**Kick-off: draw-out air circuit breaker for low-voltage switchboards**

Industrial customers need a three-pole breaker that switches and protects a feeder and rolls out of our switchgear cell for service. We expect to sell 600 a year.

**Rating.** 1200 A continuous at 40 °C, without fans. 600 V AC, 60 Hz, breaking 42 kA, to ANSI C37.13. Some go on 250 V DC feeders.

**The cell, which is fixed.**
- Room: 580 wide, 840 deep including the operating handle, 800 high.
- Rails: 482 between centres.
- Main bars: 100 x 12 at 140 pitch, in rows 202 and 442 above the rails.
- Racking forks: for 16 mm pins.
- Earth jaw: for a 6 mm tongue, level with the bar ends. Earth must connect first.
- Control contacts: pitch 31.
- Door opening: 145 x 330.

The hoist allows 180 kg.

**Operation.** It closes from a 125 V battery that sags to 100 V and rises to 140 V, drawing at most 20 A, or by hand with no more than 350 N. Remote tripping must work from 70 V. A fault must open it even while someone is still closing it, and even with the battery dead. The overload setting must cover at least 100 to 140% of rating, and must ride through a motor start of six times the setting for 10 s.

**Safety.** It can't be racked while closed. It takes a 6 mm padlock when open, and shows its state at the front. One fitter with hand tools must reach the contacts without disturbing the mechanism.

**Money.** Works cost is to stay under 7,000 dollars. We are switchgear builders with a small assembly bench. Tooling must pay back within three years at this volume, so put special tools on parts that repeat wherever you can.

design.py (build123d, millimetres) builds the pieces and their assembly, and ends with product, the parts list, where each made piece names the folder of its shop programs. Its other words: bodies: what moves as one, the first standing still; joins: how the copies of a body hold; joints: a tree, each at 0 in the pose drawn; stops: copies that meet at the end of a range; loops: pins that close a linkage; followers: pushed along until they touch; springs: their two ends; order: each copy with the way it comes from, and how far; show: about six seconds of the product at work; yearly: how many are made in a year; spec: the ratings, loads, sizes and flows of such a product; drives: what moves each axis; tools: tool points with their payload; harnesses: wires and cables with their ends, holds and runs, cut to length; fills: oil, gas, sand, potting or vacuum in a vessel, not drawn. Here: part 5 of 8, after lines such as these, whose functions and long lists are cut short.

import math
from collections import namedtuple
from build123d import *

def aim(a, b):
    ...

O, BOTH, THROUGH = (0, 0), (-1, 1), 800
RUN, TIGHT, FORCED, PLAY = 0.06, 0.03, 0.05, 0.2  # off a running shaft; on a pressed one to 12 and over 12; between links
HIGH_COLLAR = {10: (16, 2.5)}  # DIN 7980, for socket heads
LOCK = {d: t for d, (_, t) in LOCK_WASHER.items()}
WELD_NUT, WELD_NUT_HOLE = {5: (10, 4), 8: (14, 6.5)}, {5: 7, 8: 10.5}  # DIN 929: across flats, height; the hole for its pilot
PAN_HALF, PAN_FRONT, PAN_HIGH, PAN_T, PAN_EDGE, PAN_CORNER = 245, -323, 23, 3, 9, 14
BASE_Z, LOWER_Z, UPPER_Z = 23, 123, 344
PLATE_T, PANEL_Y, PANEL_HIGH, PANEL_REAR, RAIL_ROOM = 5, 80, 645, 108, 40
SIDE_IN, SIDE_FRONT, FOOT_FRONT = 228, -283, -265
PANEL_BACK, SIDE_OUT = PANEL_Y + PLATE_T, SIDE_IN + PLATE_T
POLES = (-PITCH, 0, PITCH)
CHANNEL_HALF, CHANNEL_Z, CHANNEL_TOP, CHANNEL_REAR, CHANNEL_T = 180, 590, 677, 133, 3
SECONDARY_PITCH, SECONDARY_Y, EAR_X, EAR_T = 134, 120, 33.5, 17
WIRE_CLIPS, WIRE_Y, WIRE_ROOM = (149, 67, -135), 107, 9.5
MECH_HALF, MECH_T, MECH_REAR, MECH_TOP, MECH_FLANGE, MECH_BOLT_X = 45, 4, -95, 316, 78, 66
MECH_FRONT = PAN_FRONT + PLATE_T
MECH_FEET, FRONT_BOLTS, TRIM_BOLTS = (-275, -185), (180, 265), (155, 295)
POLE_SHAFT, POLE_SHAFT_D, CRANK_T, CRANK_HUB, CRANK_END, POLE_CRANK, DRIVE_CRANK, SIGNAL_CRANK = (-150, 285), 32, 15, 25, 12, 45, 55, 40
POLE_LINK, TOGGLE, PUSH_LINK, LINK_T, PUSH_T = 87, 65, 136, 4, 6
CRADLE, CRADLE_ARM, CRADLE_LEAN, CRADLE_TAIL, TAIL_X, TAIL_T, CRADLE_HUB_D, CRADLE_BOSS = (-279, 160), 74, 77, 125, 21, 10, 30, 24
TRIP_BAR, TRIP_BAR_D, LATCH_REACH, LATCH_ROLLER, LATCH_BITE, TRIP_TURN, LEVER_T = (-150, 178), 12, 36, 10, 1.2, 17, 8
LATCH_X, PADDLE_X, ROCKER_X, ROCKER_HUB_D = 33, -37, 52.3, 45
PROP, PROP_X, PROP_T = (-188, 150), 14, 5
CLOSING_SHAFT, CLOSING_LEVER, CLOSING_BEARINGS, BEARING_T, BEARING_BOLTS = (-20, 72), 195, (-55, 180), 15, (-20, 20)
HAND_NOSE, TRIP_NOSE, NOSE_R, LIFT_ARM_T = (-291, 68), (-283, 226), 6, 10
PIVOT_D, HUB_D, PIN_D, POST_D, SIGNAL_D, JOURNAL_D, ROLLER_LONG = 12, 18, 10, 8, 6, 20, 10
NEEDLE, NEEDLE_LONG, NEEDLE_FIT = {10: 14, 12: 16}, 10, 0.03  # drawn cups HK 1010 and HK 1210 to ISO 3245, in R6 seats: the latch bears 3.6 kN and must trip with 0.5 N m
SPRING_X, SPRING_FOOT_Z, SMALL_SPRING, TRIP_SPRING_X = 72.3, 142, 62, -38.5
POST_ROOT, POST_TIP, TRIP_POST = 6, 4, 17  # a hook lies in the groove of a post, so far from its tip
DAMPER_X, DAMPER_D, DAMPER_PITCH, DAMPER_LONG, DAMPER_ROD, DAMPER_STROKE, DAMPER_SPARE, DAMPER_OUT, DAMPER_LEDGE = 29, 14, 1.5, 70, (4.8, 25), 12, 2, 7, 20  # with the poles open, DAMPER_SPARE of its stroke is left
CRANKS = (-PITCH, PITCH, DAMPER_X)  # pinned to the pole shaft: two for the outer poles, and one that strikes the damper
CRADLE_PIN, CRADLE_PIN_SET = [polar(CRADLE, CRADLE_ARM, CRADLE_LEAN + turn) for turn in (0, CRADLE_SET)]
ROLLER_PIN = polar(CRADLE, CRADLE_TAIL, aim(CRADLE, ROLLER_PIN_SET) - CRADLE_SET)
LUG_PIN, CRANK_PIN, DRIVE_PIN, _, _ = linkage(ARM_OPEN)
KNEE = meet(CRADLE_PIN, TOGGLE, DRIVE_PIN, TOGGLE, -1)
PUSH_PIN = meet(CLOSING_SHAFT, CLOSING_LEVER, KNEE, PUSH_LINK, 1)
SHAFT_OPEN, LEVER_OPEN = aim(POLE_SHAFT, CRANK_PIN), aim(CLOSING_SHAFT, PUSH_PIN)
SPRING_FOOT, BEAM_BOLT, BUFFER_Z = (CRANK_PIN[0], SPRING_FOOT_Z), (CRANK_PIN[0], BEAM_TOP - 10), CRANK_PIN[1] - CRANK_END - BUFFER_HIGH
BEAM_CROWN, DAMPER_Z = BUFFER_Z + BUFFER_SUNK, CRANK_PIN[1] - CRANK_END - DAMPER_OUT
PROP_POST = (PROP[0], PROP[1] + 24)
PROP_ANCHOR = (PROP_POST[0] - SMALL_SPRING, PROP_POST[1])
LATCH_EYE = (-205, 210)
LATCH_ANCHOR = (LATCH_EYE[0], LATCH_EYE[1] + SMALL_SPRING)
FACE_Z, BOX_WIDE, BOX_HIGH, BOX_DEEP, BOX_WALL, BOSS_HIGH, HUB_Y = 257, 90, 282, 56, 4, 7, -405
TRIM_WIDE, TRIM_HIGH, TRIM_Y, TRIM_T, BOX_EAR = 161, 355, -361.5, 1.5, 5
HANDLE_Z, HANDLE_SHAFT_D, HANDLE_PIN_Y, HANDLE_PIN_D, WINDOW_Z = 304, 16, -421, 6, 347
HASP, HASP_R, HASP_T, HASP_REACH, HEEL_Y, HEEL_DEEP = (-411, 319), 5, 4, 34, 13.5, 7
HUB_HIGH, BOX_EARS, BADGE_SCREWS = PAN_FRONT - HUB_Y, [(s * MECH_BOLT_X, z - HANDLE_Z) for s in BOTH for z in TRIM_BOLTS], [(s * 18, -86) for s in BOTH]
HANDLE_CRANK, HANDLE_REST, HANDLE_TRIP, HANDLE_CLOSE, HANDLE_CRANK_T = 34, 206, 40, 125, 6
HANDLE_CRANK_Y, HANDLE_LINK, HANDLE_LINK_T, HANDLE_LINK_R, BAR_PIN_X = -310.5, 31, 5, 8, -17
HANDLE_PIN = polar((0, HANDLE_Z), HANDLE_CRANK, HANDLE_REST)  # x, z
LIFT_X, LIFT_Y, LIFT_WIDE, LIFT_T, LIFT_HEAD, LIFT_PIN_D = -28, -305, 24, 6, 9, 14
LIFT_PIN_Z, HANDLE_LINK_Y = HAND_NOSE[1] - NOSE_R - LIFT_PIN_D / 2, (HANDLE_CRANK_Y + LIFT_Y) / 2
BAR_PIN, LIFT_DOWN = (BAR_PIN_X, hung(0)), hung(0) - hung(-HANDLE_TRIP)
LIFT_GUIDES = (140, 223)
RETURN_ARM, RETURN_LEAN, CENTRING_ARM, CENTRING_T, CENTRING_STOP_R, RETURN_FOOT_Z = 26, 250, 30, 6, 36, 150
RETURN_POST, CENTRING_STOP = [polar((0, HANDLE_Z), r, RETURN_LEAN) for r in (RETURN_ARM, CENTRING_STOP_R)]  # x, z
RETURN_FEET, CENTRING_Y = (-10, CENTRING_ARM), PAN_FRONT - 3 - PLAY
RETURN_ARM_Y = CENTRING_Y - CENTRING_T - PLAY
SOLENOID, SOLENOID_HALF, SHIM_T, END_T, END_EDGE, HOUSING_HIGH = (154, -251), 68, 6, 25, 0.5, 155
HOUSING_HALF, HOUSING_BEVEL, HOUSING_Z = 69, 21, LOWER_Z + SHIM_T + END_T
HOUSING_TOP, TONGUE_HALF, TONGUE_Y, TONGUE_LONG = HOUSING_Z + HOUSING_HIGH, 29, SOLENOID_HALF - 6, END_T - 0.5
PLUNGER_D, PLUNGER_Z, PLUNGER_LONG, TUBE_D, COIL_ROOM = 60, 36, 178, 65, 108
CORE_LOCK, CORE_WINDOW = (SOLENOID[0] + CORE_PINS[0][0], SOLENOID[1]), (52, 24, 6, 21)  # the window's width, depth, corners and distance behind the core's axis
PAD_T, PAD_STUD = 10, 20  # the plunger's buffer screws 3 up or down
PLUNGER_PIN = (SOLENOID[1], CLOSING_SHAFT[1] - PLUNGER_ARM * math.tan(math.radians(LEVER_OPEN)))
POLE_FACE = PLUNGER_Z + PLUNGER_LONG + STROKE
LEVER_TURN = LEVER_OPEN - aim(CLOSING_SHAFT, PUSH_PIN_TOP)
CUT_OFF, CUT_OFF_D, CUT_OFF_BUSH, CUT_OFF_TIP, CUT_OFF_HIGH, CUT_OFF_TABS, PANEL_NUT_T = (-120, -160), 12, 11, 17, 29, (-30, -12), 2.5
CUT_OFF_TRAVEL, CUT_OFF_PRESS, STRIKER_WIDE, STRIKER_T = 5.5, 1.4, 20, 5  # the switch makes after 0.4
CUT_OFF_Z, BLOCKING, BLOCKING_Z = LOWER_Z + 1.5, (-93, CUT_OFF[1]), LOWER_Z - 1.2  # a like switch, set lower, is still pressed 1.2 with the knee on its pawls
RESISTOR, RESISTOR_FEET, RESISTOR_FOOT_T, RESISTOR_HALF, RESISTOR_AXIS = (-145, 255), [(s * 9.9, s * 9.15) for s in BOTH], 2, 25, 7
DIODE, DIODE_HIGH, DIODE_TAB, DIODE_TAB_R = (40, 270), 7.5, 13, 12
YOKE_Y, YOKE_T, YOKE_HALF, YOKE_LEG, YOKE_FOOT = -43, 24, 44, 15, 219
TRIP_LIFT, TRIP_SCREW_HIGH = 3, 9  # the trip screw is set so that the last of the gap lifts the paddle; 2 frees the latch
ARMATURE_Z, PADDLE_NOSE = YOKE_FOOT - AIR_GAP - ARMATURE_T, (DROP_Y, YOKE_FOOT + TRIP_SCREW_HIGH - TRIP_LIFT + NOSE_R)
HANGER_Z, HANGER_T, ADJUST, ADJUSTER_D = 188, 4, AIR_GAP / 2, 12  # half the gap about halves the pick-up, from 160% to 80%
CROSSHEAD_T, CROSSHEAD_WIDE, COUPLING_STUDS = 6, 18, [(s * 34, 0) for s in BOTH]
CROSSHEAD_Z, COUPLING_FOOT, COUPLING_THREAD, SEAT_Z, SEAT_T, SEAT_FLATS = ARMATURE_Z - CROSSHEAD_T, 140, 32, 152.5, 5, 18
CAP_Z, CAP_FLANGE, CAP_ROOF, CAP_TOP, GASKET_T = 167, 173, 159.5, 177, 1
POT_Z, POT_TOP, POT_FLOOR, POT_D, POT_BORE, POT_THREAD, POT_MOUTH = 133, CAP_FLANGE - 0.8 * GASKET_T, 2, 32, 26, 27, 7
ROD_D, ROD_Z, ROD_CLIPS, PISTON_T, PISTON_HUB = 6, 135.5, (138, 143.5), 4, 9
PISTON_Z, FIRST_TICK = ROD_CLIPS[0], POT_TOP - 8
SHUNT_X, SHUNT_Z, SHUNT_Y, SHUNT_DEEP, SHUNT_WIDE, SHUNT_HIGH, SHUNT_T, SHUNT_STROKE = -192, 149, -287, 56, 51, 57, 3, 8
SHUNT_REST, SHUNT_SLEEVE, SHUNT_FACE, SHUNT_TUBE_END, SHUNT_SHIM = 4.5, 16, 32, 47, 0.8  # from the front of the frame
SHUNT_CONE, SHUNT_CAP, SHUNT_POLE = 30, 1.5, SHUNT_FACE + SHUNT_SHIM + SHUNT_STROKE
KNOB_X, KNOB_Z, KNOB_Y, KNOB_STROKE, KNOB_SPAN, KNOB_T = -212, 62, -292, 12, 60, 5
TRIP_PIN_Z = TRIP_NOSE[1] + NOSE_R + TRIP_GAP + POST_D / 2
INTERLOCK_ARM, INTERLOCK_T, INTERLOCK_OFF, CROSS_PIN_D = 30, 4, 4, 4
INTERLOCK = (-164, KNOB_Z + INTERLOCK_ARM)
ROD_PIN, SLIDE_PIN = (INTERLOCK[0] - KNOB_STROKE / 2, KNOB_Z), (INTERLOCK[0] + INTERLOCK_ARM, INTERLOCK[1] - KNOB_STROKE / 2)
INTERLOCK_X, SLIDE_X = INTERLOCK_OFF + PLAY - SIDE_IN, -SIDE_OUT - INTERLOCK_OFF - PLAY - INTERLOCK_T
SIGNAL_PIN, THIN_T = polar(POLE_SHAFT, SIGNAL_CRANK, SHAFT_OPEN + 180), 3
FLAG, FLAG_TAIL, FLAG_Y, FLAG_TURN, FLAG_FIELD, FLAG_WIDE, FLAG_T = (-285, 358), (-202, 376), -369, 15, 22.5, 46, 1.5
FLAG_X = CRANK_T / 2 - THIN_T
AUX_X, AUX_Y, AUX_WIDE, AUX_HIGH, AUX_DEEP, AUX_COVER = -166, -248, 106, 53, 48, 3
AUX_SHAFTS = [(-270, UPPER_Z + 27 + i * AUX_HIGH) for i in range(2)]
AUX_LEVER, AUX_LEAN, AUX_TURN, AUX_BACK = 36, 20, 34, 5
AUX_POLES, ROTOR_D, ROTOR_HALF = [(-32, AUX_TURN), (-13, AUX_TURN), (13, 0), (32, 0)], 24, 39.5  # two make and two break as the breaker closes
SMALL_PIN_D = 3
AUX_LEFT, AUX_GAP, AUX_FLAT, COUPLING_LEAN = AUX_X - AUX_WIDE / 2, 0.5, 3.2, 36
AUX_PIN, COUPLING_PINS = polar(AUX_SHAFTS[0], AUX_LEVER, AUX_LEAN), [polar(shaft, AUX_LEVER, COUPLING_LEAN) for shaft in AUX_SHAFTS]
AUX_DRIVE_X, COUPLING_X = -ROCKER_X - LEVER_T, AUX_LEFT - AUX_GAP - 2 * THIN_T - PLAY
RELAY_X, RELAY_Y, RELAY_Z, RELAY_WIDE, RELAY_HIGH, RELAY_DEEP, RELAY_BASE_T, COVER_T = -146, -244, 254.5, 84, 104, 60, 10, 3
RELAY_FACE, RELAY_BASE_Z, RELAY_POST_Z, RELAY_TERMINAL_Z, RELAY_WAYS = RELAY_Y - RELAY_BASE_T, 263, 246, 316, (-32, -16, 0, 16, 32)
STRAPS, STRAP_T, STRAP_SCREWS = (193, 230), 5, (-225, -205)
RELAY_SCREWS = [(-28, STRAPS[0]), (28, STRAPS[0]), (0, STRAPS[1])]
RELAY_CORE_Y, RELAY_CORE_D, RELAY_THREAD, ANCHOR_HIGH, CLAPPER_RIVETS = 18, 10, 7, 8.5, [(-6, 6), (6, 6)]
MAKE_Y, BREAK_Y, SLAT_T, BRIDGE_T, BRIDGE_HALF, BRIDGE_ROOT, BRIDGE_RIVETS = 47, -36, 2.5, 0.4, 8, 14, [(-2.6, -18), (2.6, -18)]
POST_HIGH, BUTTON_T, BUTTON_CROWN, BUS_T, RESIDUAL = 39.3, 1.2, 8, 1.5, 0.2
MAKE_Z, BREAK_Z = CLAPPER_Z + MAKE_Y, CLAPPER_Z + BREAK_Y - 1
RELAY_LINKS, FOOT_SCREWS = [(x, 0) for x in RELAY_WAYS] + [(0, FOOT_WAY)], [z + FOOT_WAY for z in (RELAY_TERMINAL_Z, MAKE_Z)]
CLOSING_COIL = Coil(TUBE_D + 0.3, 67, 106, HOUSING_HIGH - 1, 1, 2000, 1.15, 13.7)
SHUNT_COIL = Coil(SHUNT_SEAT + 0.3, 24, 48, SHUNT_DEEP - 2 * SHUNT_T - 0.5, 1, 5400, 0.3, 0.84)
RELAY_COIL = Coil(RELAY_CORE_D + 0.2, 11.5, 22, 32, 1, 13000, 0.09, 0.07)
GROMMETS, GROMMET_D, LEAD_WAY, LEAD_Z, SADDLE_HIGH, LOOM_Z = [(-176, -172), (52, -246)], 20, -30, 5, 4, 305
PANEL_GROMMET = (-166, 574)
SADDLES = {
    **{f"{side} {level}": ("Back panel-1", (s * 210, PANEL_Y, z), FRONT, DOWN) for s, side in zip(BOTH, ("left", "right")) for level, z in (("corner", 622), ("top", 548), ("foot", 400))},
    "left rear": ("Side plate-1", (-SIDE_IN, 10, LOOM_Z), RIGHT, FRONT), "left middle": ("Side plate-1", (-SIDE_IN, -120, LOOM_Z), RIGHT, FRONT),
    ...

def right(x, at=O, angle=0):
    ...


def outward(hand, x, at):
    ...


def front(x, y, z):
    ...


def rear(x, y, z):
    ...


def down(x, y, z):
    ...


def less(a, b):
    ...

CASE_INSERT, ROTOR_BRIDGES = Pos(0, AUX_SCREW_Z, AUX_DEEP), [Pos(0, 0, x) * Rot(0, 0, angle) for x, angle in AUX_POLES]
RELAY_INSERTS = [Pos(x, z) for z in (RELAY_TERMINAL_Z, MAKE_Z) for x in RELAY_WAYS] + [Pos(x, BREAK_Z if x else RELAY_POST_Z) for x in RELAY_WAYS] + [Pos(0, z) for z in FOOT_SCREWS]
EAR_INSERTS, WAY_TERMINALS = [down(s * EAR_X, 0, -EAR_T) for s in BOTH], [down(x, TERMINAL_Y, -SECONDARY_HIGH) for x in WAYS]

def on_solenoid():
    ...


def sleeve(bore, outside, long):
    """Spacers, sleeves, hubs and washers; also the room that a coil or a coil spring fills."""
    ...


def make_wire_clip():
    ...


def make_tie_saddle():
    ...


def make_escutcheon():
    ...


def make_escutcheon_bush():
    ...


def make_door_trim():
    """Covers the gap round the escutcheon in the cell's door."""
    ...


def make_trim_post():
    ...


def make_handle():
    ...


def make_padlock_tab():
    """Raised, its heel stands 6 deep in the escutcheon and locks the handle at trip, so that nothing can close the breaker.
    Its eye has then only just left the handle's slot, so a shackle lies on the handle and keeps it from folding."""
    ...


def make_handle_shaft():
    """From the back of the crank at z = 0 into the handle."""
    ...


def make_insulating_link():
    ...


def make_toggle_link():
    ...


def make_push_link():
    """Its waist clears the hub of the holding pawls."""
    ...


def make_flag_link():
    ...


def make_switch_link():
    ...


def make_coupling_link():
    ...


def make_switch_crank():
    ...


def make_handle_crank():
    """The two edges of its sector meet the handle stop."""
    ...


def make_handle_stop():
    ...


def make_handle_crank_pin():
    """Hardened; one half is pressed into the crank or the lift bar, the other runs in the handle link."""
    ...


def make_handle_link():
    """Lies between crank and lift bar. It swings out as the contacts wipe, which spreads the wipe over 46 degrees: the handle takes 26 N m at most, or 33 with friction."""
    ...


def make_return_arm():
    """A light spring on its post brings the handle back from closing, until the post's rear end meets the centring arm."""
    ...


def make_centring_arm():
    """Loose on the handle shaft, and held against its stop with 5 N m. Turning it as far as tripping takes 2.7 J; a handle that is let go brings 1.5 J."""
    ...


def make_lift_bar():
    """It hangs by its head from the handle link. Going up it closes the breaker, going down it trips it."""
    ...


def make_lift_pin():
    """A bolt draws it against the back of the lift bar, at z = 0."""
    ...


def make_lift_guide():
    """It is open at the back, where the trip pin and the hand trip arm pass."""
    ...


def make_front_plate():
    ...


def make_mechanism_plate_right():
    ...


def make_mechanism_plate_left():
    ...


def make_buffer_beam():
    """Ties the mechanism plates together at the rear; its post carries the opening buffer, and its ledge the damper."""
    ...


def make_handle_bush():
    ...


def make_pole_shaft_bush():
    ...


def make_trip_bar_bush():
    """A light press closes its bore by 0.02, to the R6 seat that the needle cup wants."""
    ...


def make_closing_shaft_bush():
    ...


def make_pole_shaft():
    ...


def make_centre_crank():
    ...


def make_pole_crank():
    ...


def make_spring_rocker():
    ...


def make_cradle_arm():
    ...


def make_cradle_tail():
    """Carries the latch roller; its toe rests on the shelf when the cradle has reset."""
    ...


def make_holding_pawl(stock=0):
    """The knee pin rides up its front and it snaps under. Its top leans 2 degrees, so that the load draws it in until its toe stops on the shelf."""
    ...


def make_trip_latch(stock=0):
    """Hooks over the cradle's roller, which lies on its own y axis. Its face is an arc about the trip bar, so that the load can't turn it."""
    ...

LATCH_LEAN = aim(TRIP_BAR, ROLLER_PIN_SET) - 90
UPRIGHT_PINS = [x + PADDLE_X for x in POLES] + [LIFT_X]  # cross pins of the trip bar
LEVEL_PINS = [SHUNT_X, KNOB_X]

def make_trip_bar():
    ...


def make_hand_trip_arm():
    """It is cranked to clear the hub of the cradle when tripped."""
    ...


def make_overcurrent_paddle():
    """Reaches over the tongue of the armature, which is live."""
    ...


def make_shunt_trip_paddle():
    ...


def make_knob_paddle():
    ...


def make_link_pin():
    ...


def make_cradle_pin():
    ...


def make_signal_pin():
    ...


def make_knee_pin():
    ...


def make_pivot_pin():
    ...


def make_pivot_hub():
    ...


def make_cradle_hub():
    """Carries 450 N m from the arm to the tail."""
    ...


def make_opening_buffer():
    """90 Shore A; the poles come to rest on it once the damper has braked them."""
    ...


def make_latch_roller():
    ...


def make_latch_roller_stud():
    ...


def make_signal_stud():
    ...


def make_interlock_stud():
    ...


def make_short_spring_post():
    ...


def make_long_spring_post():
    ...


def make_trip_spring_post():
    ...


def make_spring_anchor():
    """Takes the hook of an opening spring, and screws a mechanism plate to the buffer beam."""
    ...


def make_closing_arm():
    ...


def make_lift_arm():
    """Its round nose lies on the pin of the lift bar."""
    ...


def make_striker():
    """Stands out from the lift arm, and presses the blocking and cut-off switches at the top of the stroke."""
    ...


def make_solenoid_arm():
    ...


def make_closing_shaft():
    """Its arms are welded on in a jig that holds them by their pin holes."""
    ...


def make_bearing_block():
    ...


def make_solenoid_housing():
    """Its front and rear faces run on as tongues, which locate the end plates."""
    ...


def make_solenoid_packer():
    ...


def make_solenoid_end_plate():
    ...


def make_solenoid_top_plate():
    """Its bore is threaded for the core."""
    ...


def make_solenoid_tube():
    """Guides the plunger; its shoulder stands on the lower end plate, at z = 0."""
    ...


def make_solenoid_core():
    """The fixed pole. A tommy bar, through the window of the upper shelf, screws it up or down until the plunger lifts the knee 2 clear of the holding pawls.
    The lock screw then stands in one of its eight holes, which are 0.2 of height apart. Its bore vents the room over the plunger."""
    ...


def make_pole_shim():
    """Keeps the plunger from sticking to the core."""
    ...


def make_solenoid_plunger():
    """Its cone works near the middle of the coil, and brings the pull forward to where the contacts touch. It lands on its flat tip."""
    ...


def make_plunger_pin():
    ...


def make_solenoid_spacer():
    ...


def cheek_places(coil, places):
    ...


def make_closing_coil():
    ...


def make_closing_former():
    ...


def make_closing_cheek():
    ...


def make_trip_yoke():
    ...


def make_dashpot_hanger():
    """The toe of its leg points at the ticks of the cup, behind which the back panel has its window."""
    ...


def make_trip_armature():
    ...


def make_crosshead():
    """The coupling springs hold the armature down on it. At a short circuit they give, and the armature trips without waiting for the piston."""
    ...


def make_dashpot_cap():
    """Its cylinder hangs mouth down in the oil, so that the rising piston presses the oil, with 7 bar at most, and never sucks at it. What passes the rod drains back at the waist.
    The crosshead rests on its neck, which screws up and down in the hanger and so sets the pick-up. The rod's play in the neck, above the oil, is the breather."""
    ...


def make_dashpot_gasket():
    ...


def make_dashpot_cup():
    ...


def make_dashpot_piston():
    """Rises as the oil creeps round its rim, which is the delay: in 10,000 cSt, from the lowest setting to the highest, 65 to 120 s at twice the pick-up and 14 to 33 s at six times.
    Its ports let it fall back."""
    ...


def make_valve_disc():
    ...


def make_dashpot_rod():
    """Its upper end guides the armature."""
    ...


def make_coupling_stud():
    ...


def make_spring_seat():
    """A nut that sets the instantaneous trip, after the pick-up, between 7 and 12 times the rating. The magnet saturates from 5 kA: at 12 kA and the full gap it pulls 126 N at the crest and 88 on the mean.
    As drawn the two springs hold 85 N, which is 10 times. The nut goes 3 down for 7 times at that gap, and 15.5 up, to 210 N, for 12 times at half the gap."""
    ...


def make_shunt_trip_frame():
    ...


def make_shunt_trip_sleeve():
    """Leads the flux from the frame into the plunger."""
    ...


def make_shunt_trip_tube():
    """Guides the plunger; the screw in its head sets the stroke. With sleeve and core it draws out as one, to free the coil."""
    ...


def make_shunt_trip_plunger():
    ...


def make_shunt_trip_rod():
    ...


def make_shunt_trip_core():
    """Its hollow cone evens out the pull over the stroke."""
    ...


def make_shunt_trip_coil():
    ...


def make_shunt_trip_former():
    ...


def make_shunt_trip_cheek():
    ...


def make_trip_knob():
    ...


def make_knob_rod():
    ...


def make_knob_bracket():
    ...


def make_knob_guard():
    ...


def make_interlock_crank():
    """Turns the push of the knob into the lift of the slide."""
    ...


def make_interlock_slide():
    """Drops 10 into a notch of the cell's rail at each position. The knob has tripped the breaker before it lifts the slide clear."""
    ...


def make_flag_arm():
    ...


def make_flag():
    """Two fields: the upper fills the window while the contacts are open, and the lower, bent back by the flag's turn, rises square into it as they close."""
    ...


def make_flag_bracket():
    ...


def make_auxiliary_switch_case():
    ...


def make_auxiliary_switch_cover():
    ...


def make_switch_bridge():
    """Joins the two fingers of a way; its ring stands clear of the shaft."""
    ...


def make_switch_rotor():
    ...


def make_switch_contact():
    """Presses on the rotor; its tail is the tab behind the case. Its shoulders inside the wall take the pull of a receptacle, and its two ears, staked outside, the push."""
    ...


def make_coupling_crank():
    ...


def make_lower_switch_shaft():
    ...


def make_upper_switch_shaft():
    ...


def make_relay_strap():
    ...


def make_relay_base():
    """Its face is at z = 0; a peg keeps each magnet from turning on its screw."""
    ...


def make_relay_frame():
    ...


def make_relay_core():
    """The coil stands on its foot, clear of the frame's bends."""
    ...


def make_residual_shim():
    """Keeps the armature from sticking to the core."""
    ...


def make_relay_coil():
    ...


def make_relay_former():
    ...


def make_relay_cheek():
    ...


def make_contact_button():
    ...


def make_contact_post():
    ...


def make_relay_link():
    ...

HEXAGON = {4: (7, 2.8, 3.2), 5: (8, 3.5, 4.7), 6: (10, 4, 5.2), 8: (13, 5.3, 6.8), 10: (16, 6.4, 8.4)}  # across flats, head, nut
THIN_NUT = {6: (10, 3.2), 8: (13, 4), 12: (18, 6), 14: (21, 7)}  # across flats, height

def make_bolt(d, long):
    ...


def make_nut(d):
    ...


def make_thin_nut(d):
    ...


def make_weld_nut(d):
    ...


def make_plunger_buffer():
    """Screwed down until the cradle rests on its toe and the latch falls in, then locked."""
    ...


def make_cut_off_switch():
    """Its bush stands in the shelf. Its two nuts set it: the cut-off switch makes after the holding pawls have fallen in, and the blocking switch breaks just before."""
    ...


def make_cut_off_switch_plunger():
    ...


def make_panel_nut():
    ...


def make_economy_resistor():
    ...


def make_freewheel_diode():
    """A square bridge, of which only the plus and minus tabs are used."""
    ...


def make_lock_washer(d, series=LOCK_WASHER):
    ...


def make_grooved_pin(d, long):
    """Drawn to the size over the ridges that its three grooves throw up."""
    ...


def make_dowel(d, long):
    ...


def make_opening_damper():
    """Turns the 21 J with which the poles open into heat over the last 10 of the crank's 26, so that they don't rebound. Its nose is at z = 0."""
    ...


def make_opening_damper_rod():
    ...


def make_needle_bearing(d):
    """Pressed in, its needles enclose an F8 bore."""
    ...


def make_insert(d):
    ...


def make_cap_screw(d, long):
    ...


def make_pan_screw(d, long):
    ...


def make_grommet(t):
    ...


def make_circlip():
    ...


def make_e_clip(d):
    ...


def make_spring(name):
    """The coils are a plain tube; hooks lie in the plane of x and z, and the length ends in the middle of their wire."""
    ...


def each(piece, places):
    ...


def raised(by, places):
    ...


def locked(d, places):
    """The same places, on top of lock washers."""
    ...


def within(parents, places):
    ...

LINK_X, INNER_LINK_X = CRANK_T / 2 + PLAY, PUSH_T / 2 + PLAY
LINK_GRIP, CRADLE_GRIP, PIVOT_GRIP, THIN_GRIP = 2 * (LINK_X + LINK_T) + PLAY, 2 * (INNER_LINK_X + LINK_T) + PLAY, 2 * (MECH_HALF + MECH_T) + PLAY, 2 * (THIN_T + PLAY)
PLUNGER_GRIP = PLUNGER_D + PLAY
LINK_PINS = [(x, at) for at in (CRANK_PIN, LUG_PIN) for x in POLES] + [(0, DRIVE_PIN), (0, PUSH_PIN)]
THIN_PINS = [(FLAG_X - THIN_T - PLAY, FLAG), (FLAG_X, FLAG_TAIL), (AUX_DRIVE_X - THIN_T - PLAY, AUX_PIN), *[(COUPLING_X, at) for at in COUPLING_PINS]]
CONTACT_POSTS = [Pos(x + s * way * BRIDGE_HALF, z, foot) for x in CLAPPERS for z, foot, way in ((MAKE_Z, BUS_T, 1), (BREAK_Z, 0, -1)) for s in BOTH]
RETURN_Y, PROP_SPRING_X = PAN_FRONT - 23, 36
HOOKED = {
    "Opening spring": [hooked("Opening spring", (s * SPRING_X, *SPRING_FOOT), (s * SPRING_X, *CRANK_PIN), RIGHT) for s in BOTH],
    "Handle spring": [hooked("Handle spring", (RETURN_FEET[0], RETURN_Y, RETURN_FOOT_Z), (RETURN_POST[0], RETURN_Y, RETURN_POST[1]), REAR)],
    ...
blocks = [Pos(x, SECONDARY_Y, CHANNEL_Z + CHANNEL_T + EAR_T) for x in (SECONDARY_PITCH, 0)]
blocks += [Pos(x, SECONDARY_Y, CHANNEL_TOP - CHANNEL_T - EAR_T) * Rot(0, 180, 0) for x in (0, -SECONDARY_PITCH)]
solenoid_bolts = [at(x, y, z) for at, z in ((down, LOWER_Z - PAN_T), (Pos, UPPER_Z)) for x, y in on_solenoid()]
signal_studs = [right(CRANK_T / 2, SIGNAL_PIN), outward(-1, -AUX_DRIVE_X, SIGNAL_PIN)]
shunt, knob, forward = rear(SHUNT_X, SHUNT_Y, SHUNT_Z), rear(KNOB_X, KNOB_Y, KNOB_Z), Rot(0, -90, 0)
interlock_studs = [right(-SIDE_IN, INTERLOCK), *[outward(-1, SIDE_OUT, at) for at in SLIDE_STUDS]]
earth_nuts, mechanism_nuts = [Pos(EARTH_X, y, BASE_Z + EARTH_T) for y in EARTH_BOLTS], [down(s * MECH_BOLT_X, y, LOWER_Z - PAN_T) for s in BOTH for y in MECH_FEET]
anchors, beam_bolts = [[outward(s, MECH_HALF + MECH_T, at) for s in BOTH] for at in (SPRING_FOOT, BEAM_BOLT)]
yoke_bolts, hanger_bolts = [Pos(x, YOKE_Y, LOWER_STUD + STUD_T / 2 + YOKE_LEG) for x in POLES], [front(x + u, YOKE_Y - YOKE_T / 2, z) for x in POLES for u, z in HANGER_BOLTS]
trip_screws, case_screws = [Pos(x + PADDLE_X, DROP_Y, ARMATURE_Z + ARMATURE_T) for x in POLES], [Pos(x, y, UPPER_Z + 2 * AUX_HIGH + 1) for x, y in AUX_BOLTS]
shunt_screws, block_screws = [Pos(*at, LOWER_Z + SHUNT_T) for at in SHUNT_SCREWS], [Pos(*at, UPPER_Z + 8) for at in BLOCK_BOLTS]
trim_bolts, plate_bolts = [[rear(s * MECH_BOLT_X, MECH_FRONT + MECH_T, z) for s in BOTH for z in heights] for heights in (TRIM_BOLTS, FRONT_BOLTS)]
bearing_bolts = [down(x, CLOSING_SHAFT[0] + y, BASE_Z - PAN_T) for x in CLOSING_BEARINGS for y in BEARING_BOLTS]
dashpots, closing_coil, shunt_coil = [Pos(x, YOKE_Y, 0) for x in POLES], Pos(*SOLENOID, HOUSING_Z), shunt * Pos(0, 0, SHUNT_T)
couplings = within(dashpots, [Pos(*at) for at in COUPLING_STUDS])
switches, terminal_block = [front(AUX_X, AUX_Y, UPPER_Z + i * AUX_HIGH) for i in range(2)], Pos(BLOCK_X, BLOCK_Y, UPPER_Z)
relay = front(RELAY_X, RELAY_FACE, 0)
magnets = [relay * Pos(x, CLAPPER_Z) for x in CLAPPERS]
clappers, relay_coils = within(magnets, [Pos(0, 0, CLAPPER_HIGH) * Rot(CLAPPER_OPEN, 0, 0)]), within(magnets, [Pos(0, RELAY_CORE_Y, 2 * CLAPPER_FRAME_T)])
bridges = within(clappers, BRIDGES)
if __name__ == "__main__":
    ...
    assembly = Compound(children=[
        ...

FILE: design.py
        *each(make_pan_screw(6, 12), raised(CHANNEL_T, within(blocks, EAR_INSERTS))),  # Secondary block screw
        *each(make_wire_clip(), [Pos(x, SECONDARY_Y, CHANNEL_TOP) for x in WIRE_CLIPS]),  # Wire clip
        *each(make_pan_screw(5, 8), [Pos(x, SECONDARY_Y, CHANNEL_TOP + 1) for x in WIRE_CLIPS]),  # Wire clip screw
        *each(make_tie_saddle(), [Plane(at, x_dir=along, z_dir=off).location for _, at, off, along in SADDLES.values()]),  # Tie saddle
        *each(make_grommet(PAN_T), [Pos(*at, UPPER_Z) for at in GROMMETS]),  # Grommet
        front(PANEL_GROMMET[0], PANEL_Y, PANEL_GROMMET[1]) * make_grommet(PLATE_T),  # Panel grommet-1

        front(0, PAN_FRONT, HANDLE_Z) * make_escutcheon(),  # Escutcheon-1
        rear(0, HUB_Y, HANDLE_Z) * make_escutcheon_bush(),  # Escutcheon bush-1
        *each(make_pan_screw(3, 6), [front(x, PAN_FRONT - BOX_DEEP - BOSS_HIGH, HANDLE_Z + z) for x, z in BADGE_SCREWS]),  # Badge screw
        front(0, TRIM_Y, FACE_Z) * make_door_trim(),  # Door trim-1
        *each(make_trim_post(), [rear(x, PAN_FRONT - BOX_EAR, HANDLE_Z + z) for x, z in BOX_EARS]),  # Trim post
        *each(make_lock_washer(6), trim_bolts),  # Escutcheon lock washer
        *each(make_bolt(6, 25), locked(6, trim_bolts)),  # Escutcheon bolt
        Pos(0, HUB_Y, HANDLE_Z) * make_handle(),  # Handle-1
        right(-18, (HANDLE_PIN_Y, HANDLE_Z)) * make_grooved_pin(HANDLE_PIN_D, 36),  # Handle pin-1
        right(0, HASP) * make_padlock_tab(),  # Padlock tab-1
        right(-11, HASP) * make_dowel(CROSS_PIN_D, 22),  # Padlock tab pin-1
        front(0, HANDLE_CRANK_Y, HANDLE_Z) * make_handle_shaft(),  # Handle shaft-1
        front(0, HANDLE_CRANK_Y, HANDLE_Z) * make_handle_crank(),  # Handle crank-1
        *each(make_handle_crank_pin(), [rear(HANDLE_PIN[0], HANDLE_CRANK_Y - HANDLE_CRANK_T, HANDLE_PIN[1]), front(BAR_PIN[0], LIFT_Y + LIFT_T, BAR_PIN[1])]),  # Handle crank pin
        front(HANDLE_PIN[0], HANDLE_LINK_Y + HANDLE_LINK_T / 2, HANDLE_PIN[1]) * Rot(0, 0, aim(HANDLE_PIN, BAR_PIN)) * make_handle_link(),  # Handle link-1
        front(0, PAN_FRONT, HANDLE_Z) * make_handle_bush(),  # Handle bush-1
        front(0, CENTRING_Y, HANDLE_Z) * make_centring_arm(),  # Centring arm-1
        front(CENTRING_STOP[0], MECH_FRONT, CENTRING_STOP[1]) * make_grooved_pin(POST_D, 14),  # Centring stop-1
        *each(make_spring("Centring spring"), HOOKED["Centring spring"]),  # Centring spring
        front(0, RETURN_ARM_Y, HANDLE_Z) * make_return_arm(),  # Return arm-1
        right(-14, (RETURN_ARM_Y - LEVER_T / 2, HANDLE_Z)) * make_grooved_pin(4, 28),  # Return arm pin-1
        *each(make_spring("Handle spring"), HOOKED["Handle spring"]),  # Handle spring
        front(0, LIFT_Y + LIFT_T, 0) * make_lift_bar(),  # Lift bar-1
        rear(LIFT_X, LIFT_Y, TRIP_PIN_Z) * make_grooved_pin(POST_D, 28),  # Hand trip pin-1
        rear(LIFT_X, LIFT_Y + LIFT_T, LIFT_PIN_Z) * make_lift_pin(),  # Lift pin-1
        front(LIFT_X, LIFT_Y, LIFT_PIN_Z) * make_lock_washer(8),  # Lift pin lock washer-1
        front(LIFT_X, LIFT_Y - LOCK[8], LIFT_PIN_Z) * make_bolt(8, 20),  # Lift pin bolt-1
        *each(make_lift_guide(), [Pos(LIFT_X, 0, z) for z in LIFT_GUIDES]),  # Lift guide

        front(0, MECH_FRONT, 0) * make_front_plate(),  # Front plate-1
        front(0, MECH_FRONT + HANDLE_CRANK_T, HANDLE_Z) * make_handle_stop(),  # Handle stop-1
        *each(make_lock_washer(5), plate_bolts),  # Front plate lock washer
        *each(make_bolt(5, 12), locked(5, plate_bolts)),  # Front plate bolt
        Pos() * make_mechanism_plate_left(),  # Mechanism plate left-1
        Pos() * make_mechanism_plate_right(),  # Mechanism plate right-1
        front(0, CRANK_PIN[0], 0) * make_buffer_beam(),  # Buffer beam-1
        Pos(0, CRANK_PIN[0], BUFFER_Z) * make_opening_buffer(),  # Opening buffer-1
        Pos(DAMPER_X, CRANK_PIN[0], DAMPER_Z) * make_opening_damper(),  # Opening damper-1
        Pos(DAMPER_X, CRANK_PIN[0], DAMPER_Z) * make_opening_damper_rod(),  # Opening damper rod-1
        Pos(DAMPER_X, CRANK_PIN[0], BEAM_CROWN) * make_thin_nut(DAMPER_D),  # Damper lock nut-1
        *each(make_lock_washer(8), anchors + beam_bolts),  # Beam lock washer
        *each(make_spring_anchor(), locked(8, anchors)),  # Spring anchor
        *each(make_bolt(8, 20), locked(8, beam_bolts)),  # Beam bolt
        *each(make_bolt(8, 20), [Pos(s * MECH_BOLT_X, y, LOWER_Z + MECH_T) for s in BOTH for y in MECH_FEET]),  # Mechanism bolt
        *each(make_lock_washer(8), mechanism_nuts),  # Mechanism lock washer
        *each(make_nut(8), locked(8, mechanism_nuts)),  # Mechanism nut
        right(0, POLE_SHAFT, SHAFT_OPEN) * make_pole_shaft(),  # Pole shaft-1
        *each(make_pole_shaft_bush(), [outward(s, MECH_HALF + MECH_T, POLE_SHAFT) for s in BOTH]),  # Pole shaft bush
        right(-CRANK_T / 2, POLE_SHAFT, SHAFT_OPEN) * make_centre_crank(),  # Centre crank-1
        *each(make_pole_crank(), [right(x - CRANK_T / 2, POLE_SHAFT, SHAFT_OPEN) for x in CRANKS]),  # Pole crank
        *each(make_grooved_pin(8, 2 * CRANK_HUB), [Pos(x, *POLE_SHAFT) * Rot(SHAFT_OPEN, 0, 0) * Pos(0, 0, -CRANK_HUB) for x in CRANKS]),  # Pole crank pin
        *each(make_spring_rocker(), [right(x, POLE_SHAFT, SHAFT_OPEN) for x in (-ROCKER_X - LEVER_T, ROCKER_X)]),  # Spring rocker
        *each(make_grooved_pin(5, ROCKER_HUB_D), [Pos(s * (ROCKER_X + LEVER_T / 2), *POLE_SHAFT) * Rot(SHAFT_OPEN, 0, 0) * Pos(0, 0, -ROCKER_HUB_D / 2) for s in BOTH]),  # Rocker pin
        *each(make_spring("Opening spring"), HOOKED["Opening spring"]),  # Opening spring
        *each(make_short_spring_post(), [*[outward(s, ROCKER_X, CRANK_PIN) for s in BOTH], right(PROP_SPRING_X - 20, PROP_POST), *[front(x, CENTRING_Y, z) for x, z in (RETURN_POST, (CENTRING_ARM, HANDLE_Z))]]),  # Short spring post
        *each(make_long_spring_post(), [front(x, MECH_FRONT, RETURN_FOOT_Z) for x in RETURN_FEET]),  # Long spring post
        *each(make_trip_spring_post(), [outward(s, s * x + POST_TIP - TRIP_POST, at) for s, x, at in ((-1, TRIP_SPRING_X, LATCH_EYE), (1, TRIP_SPRING_X, LATCH_ANCHOR), (-1, PROP_SPRING_X, PROP_ANCHOR))]),  # Trip spring post
        *each(make_insulating_link(), [right(x + u, CRANK_PIN, aim(CRANK_PIN, LUG_PIN)) for x in POLES for u in (-LINK_X - LINK_T, LINK_X)]),  # Insulating link
        *each(make_toggle_link(), [right(x, at, aim(at, KNEE)) for at, u in ((CRADLE_PIN, INNER_LINK_X), (DRIVE_PIN, LINK_X)) for x in (-u - LINK_T, u)]),  # Toggle link
        right(-PUSH_T / 2, PUSH_PIN, aim(PUSH_PIN, KNEE)) * make_push_link(),  # Push link-1
        *each(make_link_pin(), [outward(-1, -x - LINK_GRIP / 2, at) for x, at in LINK_PINS]),  # Link pin
        *each(make_e_clip(10), [right(x - LINK_GRIP / 2 - 1, at) for x, at in LINK_PINS]),  # Link pin clip
        right(-CRADLE_GRIP / 2, CRADLE_PIN) * make_cradle_pin(),  # Cradle pin-1
        right(CRADLE_GRIP / 2, CRADLE_PIN) * make_e_clip(10),  # Cradle pin clip-1
        right(0, KNEE) * make_knee_pin(),  # Knee pin-1
        *each(make_e_clip(10), [right(x, KNEE) for x in (-LINK_GRIP / 2 - 1, LINK_GRIP / 2)]),  # Knee pin clip
        *each(make_pivot_pin(), [right(0, at) for at in (CRADLE, PROP)]),  # Pivot pin
        *each(make_e_clip(12), [right(x, at, -90) for at in (CRADLE, PROP) for x in (-PIVOT_GRIP / 2 - 1.1, PIVOT_GRIP / 2)]),  # Pivot pin clip
        right(0.3 - MECH_HALF, PROP) * make_pivot_hub(),  # Pivot hub-1
        right(0.3 - MECH_HALF, CRADLE) * make_cradle_hub(),  # Cradle hub-1
        right(-PUSH_T / 2, CRADLE, CRADLE_LEAN) * make_cradle_arm(),  # Cradle arm-1
        right(TAIL_X, CRADLE) * make_cradle_tail(),  # Cradle tail-1
        right(TAIL_X + TAIL_T, ROLLER_PIN) * make_latch_roller_stud(),  # Latch roller stud-1
        right(TAIL_X + TAIL_T + PLAY, ROLLER_PIN) * make_latch_roller(),  # Latch roller-1
        right(TAIL_X + TAIL_T + PLAY, ROLLER_PIN) * make_needle_bearing(PIN_D),  # Latch roller bearing-1
        right(TAIL_X + TAIL_T + ROLLER_LONG + 2 * PLAY, ROLLER_PIN) * make_e_clip(PIN_D),  # Latch roller clip-1

        *each(make_holding_pawl(), [right(x, PROP) for x in (-PROP_X - PROP_T, PROP_X)]),  # Holding pawl
        *each(make_spring("Latch spring"), HOOKED["Latch spring"]),  # Latch spring
        right(0, TRIP_BAR) * make_trip_bar(),  # Trip bar-1
        *each(make_trip_bar_bush(), [outward(s, MECH_HALF + MECH_T, TRIP_BAR) for s in BOTH]),  # Trip bar bush
        *each(make_needle_bearing(TRIP_BAR_D), [outward(s, MECH_HALF + MECH_T + 3 - NEEDLE_LONG, TRIP_BAR) for s in BOTH]),  # Trip bar bearing
        right(LATCH_X, TRIP_BAR, LATCH_LEAN) * make_trip_latch(),  # Trip latch-1
        right(LIFT_X - LEVER_T / 2, TRIP_BAR) * make_hand_trip_arm(),  # Hand trip arm-1
        *each(make_overcurrent_paddle(), [right(x + PADDLE_X - LEVER_T / 2, TRIP_BAR) for x in POLES]),  # Overcurrent paddle
        right(SHUNT_X - LEVER_T / 2, TRIP_BAR, -90) * make_shunt_trip_paddle(),  # Shunt trip paddle-1
        right(KNOB_X - LEVER_T / 2, TRIP_BAR, -90) * make_knob_paddle(),  # Knob paddle-1
        *each(make_grooved_pin(4, 22), [Pos(x, *TRIP_BAR) * Rot(a, 0, 0) * Pos(0, 0, -11) for xs, a in ((UPRIGHT_PINS, 0), (LEVEL_PINS, 90), ([LATCH_X + LEVER_T / 2], 90 + LATCH_LEAN)) for x in xs]),  # Trip bar pin
        right(0, CLOSING_SHAFT) * make_closing_shaft(),  # Closing shaft-1
        *each(make_closing_arm(), [right(x, CLOSING_SHAFT, LEVER_OPEN) for x in (-LINK_X - LINK_T, LINK_X + LINK_T - LEVER_T)]),  # Closing arm
        right(LIFT_X - LIFT_ARM_T / 2, CLOSING_SHAFT, aim(CLOSING_SHAFT, HAND_NOSE)) * make_lift_arm(),  # Lift arm-1
        right(CUT_OFF[0], CLOSING_SHAFT, LEVER_TURN) * Pos(*less((CUT_OFF[1], CUT_OFF_Z - CUT_OFF_TIP + CUT_OFF_PRESS), CLOSING_SHAFT)) * make_striker(),  # Striker-1
        right(SOLENOID[0] - LEVER_T / 2, CLOSING_SHAFT, LEVER_OPEN) * make_solenoid_arm(),  # Solenoid arm-1
        *each(make_bearing_block(), [right(x, CLOSING_SHAFT) for x in CLOSING_BEARINGS]),  # Bearing block
        *each(make_closing_shaft_bush(), [outward(-s, BEARING_T / 2 - s * x, CLOSING_SHAFT) for s, x in zip(BOTH, CLOSING_BEARINGS)]),  # Closing shaft bush
        *each(make_lock_washer(8), bearing_bolts),  # Bearing block lock washer
        *each(make_bolt(8, 20), locked(8, bearing_bolts)),  # Bearing block bolt

        Pos(*SOLENOID, LOWER_Z) * make_solenoid_packer(),  # Solenoid packer-1
        Pos(*SOLENOID, HOUSING_Z - END_T) * make_solenoid_end_plate(),  # Solenoid end plate-1
        Pos(*SOLENOID, HOUSING_TOP) * make_solenoid_top_plate(),  # Solenoid top plate-1
        Pos(*SOLENOID, HOUSING_Z) * make_solenoid_housing(),  # Solenoid housing-1
        Pos(*SOLENOID, HOUSING_Z) * make_solenoid_tube(),  # Solenoid tube-1
        closing_coil * make_closing_former(),  # Closing former-1
        *each(make_closing_cheek(), cheek_places(CLOSING_COIL, [closing_coil])),  # Closing cheek
        closing_coil * Pos(0, 0, CLOSING_COIL.cheek) * make_closing_coil(),  # Closing coil-1
        Pos(*SOLENOID, HOUSING_TOP) * make_solenoid_core(),  # Solenoid core-1
        Pos(*SOLENOID, POLE_FACE) * make_pole_shim(),  # Pole shim-1
        Pos(*CORE_LOCK, UPPER_Z) * make_lock_washer(5),  # Core lock washer-1
        Pos(*CORE_LOCK, UPPER_Z + LOCK[5]) * make_pan_screw(5, 16),  # Core lock screw-1
        Pos(*SOLENOID, PLUNGER_Z) * make_solenoid_plunger(),  # Solenoid plunger-1
        right(SOLENOID[0], PLUNGER_PIN) * make_plunger_pin(),  # Plunger pin-1
        *each(make_e_clip(PIN_D), [outward(s, PLUNGER_GRIP / 2 + s * SOLENOID[0], PLUNGER_PIN) for s in BOTH]),  # Plunger pin clip
        Pos(*SOLENOID, PLUNGER_Z - PAD_T) * make_plunger_buffer(),  # Plunger buffer-1
        down(*SOLENOID, BASE_Z - PAN_T) * make_weld_nut(8),  # Buffer weld nut-1
        down(*SOLENOID, BASE_Z - PAN_T - WELD_NUT[8][1]) * make_thin_nut(8),  # Buffer lock nut-1
        *each(make_solenoid_spacer(), [Pos(x, y, HOUSING_TOP + END_T) for x, y in on_solenoid()]),  # Solenoid spacer
        *each(make_lock_washer(10, HIGH_COLLAR), solenoid_bolts),  # Solenoid washer
        *each(make_cap_screw(10, 55), raised(HIGH_COLLAR[10][1], solenoid_bolts)),  # Solenoid bolt
        Pos(*CUT_OFF, CUT_OFF_Z) * make_cut_off_switch(),  # Cut-off switch-1
        Pos(*CUT_OFF, CUT_OFF_Z) * make_cut_off_switch_plunger(),  # Cut-off switch plunger-1
        Pos(*BLOCKING, BLOCKING_Z) * make_cut_off_switch(),  # Blocking switch-1
        Pos(*BLOCKING, BLOCKING_Z) * make_cut_off_switch_plunger(),  # Blocking switch plunger-1
        *each(make_panel_nut(), [nut for at in (CUT_OFF, BLOCKING) for nut in (Pos(*at, LOWER_Z), down(*at, LOWER_Z - PAN_T))]),  # Panel nut
        right(-SIDE_IN, RESISTOR) * make_economy_resistor(),  # Economy resistor-1
        *each(make_pan_screw(3, 6), [right(RESISTOR_FOOT_T - SIDE_IN, less(RESISTOR, foot)) for foot in RESISTOR_FEET]),  # Resistor screw
        outward(-1, -SIDE_IN, DIODE) * make_freewheel_diode(),  # Freewheel diode-1
        outward(-1, DIODE_HIGH - SIDE_IN, DIODE) * make_pan_screw(5, 12),  # Diode screw-1

        *each(make_trip_yoke(), [front(x, YOKE_Y, 0) for x in POLES]),  # Trip yoke
        *each(make_lock_washer(6), yoke_bolts),  # Yoke lock washer
        *each(make_bolt(6, 25), locked(6, yoke_bolts)),  # Yoke bolt
        *each(make_dashpot_hanger(), dashpots),  # Dashpot hanger
        *each(make_lock_washer(4), hanger_bolts),  # Hanger lock washer
        *each(make_bolt(4, 30), locked(4, hanger_bolts)),  # Hanger bolt
        *each(make_trip_armature(), [Pos(x, YOKE_Y, ARMATURE_Z) for x in POLES]),  # Trip armature
        *each(make_thin_nut(6), trip_screws),  # Trip screw nut
        *each(make_bolt(6, 16), raised(TRIP_SCREW_HIGH - HEXAGON[6][1], trip_screws)),  # Trip screw
        *each(make_dashpot_cap(), dashpots),  # Dashpot cap
        *each(make_thin_nut(ADJUSTER_D), raised(HANGER_Z - THIN_NUT[ADJUSTER_D][1], dashpots)),  # Adjuster nut
        *each(make_dashpot_gasket(), raised(POT_TOP - 0.1 * GASKET_T, dashpots)),  # Dashpot gasket
        *each(make_dashpot_cup(), dashpots),  # Dashpot cup
        *each(make_dashpot_rod(), dashpots),  # Dashpot rod
        *each(make_e_clip(ROD_D), [pot * Pos(0, 0, z) for pot in dashpots for z in (ROD_CLIPS[0] - 0.7, ROD_CLIPS[1])]),  # Dashpot clip
        *each(make_crosshead(), raised(CROSSHEAD_Z, dashpots)),  # Crosshead
        *each(make_grooved_pin(SMALL_PIN_D, CROSSHEAD_WIDE), within(dashpots, [rear(0, -CROSSHEAD_WIDE / 2, CROSSHEAD_Z + CROSSHEAD_T / 2)])),  # Crosshead pin
        *each(make_coupling_stud(), couplings),  # Coupling stud
        *each(make_spring_seat(), raised(SEAT_Z, couplings)),  # Spring seat
        *each(make_thin_nut(6), raised(SEAT_Z - SEAT_T - THIN_NUT[6][1], couplings)),  # Seat lock nut
        *each(make_spring("Coupling spring"), raised(SEAT_Z, couplings)),  # Coupling spring
        *each(make_dashpot_piston(), dashpots),  # Dashpot piston
        *each(make_valve_disc(), raised(PISTON_Z + PISTON_T, dashpots)),  # Valve disc
        *each(make_spring("Calibration spring"), raised(ROD_CLIPS[1] + 0.7, dashpots)),  # Calibration spring
        Pos(SHUNT_X, SHUNT_Y, LOWER_Z) * make_shunt_trip_frame(),  # Shunt trip frame-1
        *each(make_lock_washer(5), shunt_screws),  # Shunt trip lock washer
        *each(make_pan_screw(5, 12), locked(5, shunt_screws)),  # Shunt trip screw
        shunt * make_shunt_trip_sleeve(),  # Shunt trip sleeve-1
        shunt * make_shunt_trip_tube(),  # Shunt trip tube-1
        front(SHUNT_X, SHUNT_Y - SHUNT_CAP, SHUNT_Z) * make_pan_screw(4, 6),  # Stroke screw-1
        shunt_coil * make_shunt_trip_former(),  # Shunt trip former-1
        *each(make_shunt_trip_cheek(), cheek_places(SHUNT_COIL, [shunt_coil])),  # Shunt trip cheek
        shunt_coil * Pos(0, 0, SHUNT_COIL.cheek) * make_shunt_trip_coil(),  # Shunt trip coil-1
        shunt * make_shunt_trip_plunger(),  # Shunt trip plunger-1
        shunt * make_shunt_trip_rod(),  # Shunt trip rod-1
        shunt * make_shunt_trip_core(),  # Shunt trip core-1
        shunt * Pos(0, 0, SHUNT_DEEP) * Rot(0, 0, 180) * make_circlip(),  # Shunt trip circlip-1
        shunt * Pos(0, 0, SHUNT_FACE) * sleeve(4.3, 9, SHUNT_SHIM),  # Residual washer-1
        shunt * Pos(0, 0, SHUNT_FACE + SHUNT_SHIM) * make_spring("Shunt trip spring"),  # Shunt trip spring-1
        front(KNOB_X, KNOB_Y, KNOB_Z) * make_trip_knob(),  # Trip knob-1
        knob * make_insert(8),  # Knob insert-1
        knob * make_knob_rod(),  # Knob rod-1
        knob * Pos(0, 0, KNOB_STROKE + KNOB_T) * Rot(0, 0, 180) * make_e_clip(8),  # Knob rod clip-1
        knob * Pos(0, 0, KNOB_STROKE + KNOB_T + 0.7) * make_spring("Knob spring"),  # Knob spring-1
        Pos(KNOB_X, KNOB_Y + KNOB_STROKE, BASE_Z) * make_knob_bracket(),  # Knob bracket-1
        front(KNOB_X, FOOT_FRONT, KNOB_Z) * make_knob_guard(),  # Knob guard-1
        *each(make_interlock_stud(), interlock_studs),  # Interlock stud
        *each(make_e_clip(8), [at * Pos(0, 0, INTERLOCK_OFF + INTERLOCK_T + 2 * PLAY) * Rot(0, 0, -90) for at in interlock_studs]),  # Interlock clip
        right(INTERLOCK_X, INTERLOCK) * make_interlock_crank(),  # Interlock crank-1
        right(SLIDE_X) * make_interlock_slide(),  # Interlock slide-1
        *each(make_dowel(CROSS_PIN_D, 22), [right(INTERLOCK_X, ROD_PIN), right(SLIDE_X, SLIDE_PIN)]),  # Interlock pin

        Pos(0, FLAG_Y, WINDOW_Z) * make_flag(),  # Flag-1
        right(FLAG_X, FLAG) * make_flag_arm(),  # Flag arm-1
        right(FLAG_X - THIN_T - PLAY, FLAG) * make_flag_bracket(),  # Flag bracket-1
        right(LINK_X, SIGNAL_PIN, aim(SIGNAL_PIN, FLAG_TAIL)) * make_flag_link(),  # Flag link-1
        right(AUX_DRIVE_X - THIN_T - PLAY, SIGNAL_PIN, aim(SIGNAL_PIN, AUX_PIN)) * make_switch_link(),  # Switch link-1
        right(COUPLING_X, COUPLING_PINS[0], 90) * make_coupling_link(),  # Coupling link-1
        *each(make_signal_stud(), signal_studs),  # Signal stud
        *each(make_e_clip(6), [at * Pos(0, 0, THIN_T + 2 * PLAY) * Rot(0, 0, 90) for at in signal_studs]),  # Signal stud clip
        *each(make_signal_pin(), [right(x, at) for x, at in THIN_PINS]),  # Signal pin
        *each(make_e_clip(6), [right(x + THIN_GRIP, at, -90) for x, at in THIN_PINS]),  # Signal pin clip
        *each(make_auxiliary_switch_case(), switches),  # Auxiliary switch case
        *each(make_insert(4), within(switches, [CASE_INSERT])),  # Switch case insert
        *each(make_auxiliary_switch_cover(), raised(AUX_DEEP, switches)),  # Auxiliary switch cover
        *each(make_pan_screw(4, 10), raised(AUX_COVER, within(switches, [CASE_INSERT]))),  # Switch cover screw
        *each(sleeve(5.3, 10, 1), raised(-1, case_screws)),  # Switch case washer
        *each(make_lock_washer(5), case_screws),  # Switch case lock washer
        *each(make_pan_screw(5, 120), locked(5, case_screws)),  # Switch case screw
        *each(make_switch_rotor(), [right(AUX_X, at) for at in AUX_SHAFTS]),  # Switch rotor
        *each(make_switch_bridge(), within([right(AUX_X, at) for at in AUX_SHAFTS], ROTOR_BRIDGES)),  # Switch bridge
        *each(make_grooved_pin(SMALL_PIN_D, 18), [rear(AUX_X, y - 9, z) for y, z in AUX_SHAFTS]),  # Rotor pin
        *each(make_switch_contact(), [right(AUX_X + x, at) * Rot(a, 0, 0) for at in AUX_SHAFTS for x, _ in AUX_POLES for a in (0, 180)]),  # Switch contact
        right(AUX_LEFT, AUX_SHAFTS[0]) * make_lower_switch_shaft(),  # Lower switch shaft-1
        right(AUX_LEFT, AUX_SHAFTS[1]) * make_upper_switch_shaft(),  # Upper switch shaft-1
        *each(make_e_clip(8), [right(AUX_LEFT - AUX_GAP - THIN_T - 0.7, at) for at in AUX_SHAFTS]),  # Switch shaft clip
        right(AUX_DRIVE_X, AUX_SHAFTS[0], AUX_LEAN) * make_switch_crank(),  # Switch crank-1
        *each(make_coupling_crank(), [right(AUX_LEFT - AUX_GAP - THIN_T, at, COUPLING_LEAN) for at in AUX_SHAFTS]),  # Coupling crank
        *each(make_relay_strap(), [Pos(0, 0, z) for z in STRAPS]),  # Relay strap
        *each(make_pan_screw(5, 10), [outward(-1, SIDE_OUT, (y, z)) for z in STRAPS for y in STRAP_SCREWS]),  # Relay strap screw
        relay * Pos(0, RELAY_BASE_Z) * make_relay_base(),  # Relay base-1
        *each(make_insert(4), within([relay], RELAY_INSERTS)),  # Relay insert
        *each(make_pan_screw(5, 16), [relay * Pos(*at) for at in RELAY_SCREWS]),  # Relay base screw
        *each(make_relay_link(), [relay * Pos(*at) for at in RELAY_LINKS]),  # Relay link
        *each(make_pan_screw(4, 8), [*[relay * Pos(x, RELAY_TERMINAL_Z, BUS_T) for x in RELAY_WAYS], *[relay * Pos(0, z, BUS_T) for z in (MAKE_Z, *FOOT_SCREWS)]]),  # Relay terminal screw
        *each(make_contact_post(), within([relay], CONTACT_POSTS)),  # Contact post
        *each(make_contact_button(), raised(POST_HIGH, within([relay], CONTACT_POSTS)) + within(bridges, [down(s * BRIDGE_HALF, 0, 0) for s in BOTH])),  # Contact button
        *each(make_relay_frame(), magnets),  # Relay frame
        *each(make_relay_core(), within(magnets, [Pos(0, RELAY_CORE_Y)])),  # Relay core
        *each(make_residual_shim(), within(magnets, [Pos(0, RELAY_CORE_Y)])),  # Residual shim
        *each(make_pan_screw(4, 20), within(magnets, [down(0, RELAY_CORE_Y, -RELAY_BASE_T)])),  # Relay core screw
        *each(make_relay_former(), relay_coils),  # Relay former
        *each(make_relay_cheek(), cheek_places(RELAY_COIL, relay_coils)),  # Relay cheek
        *each(make_relay_coil(), raised(RELAY_COIL.cheek, relay_coils)),  # Relay coil
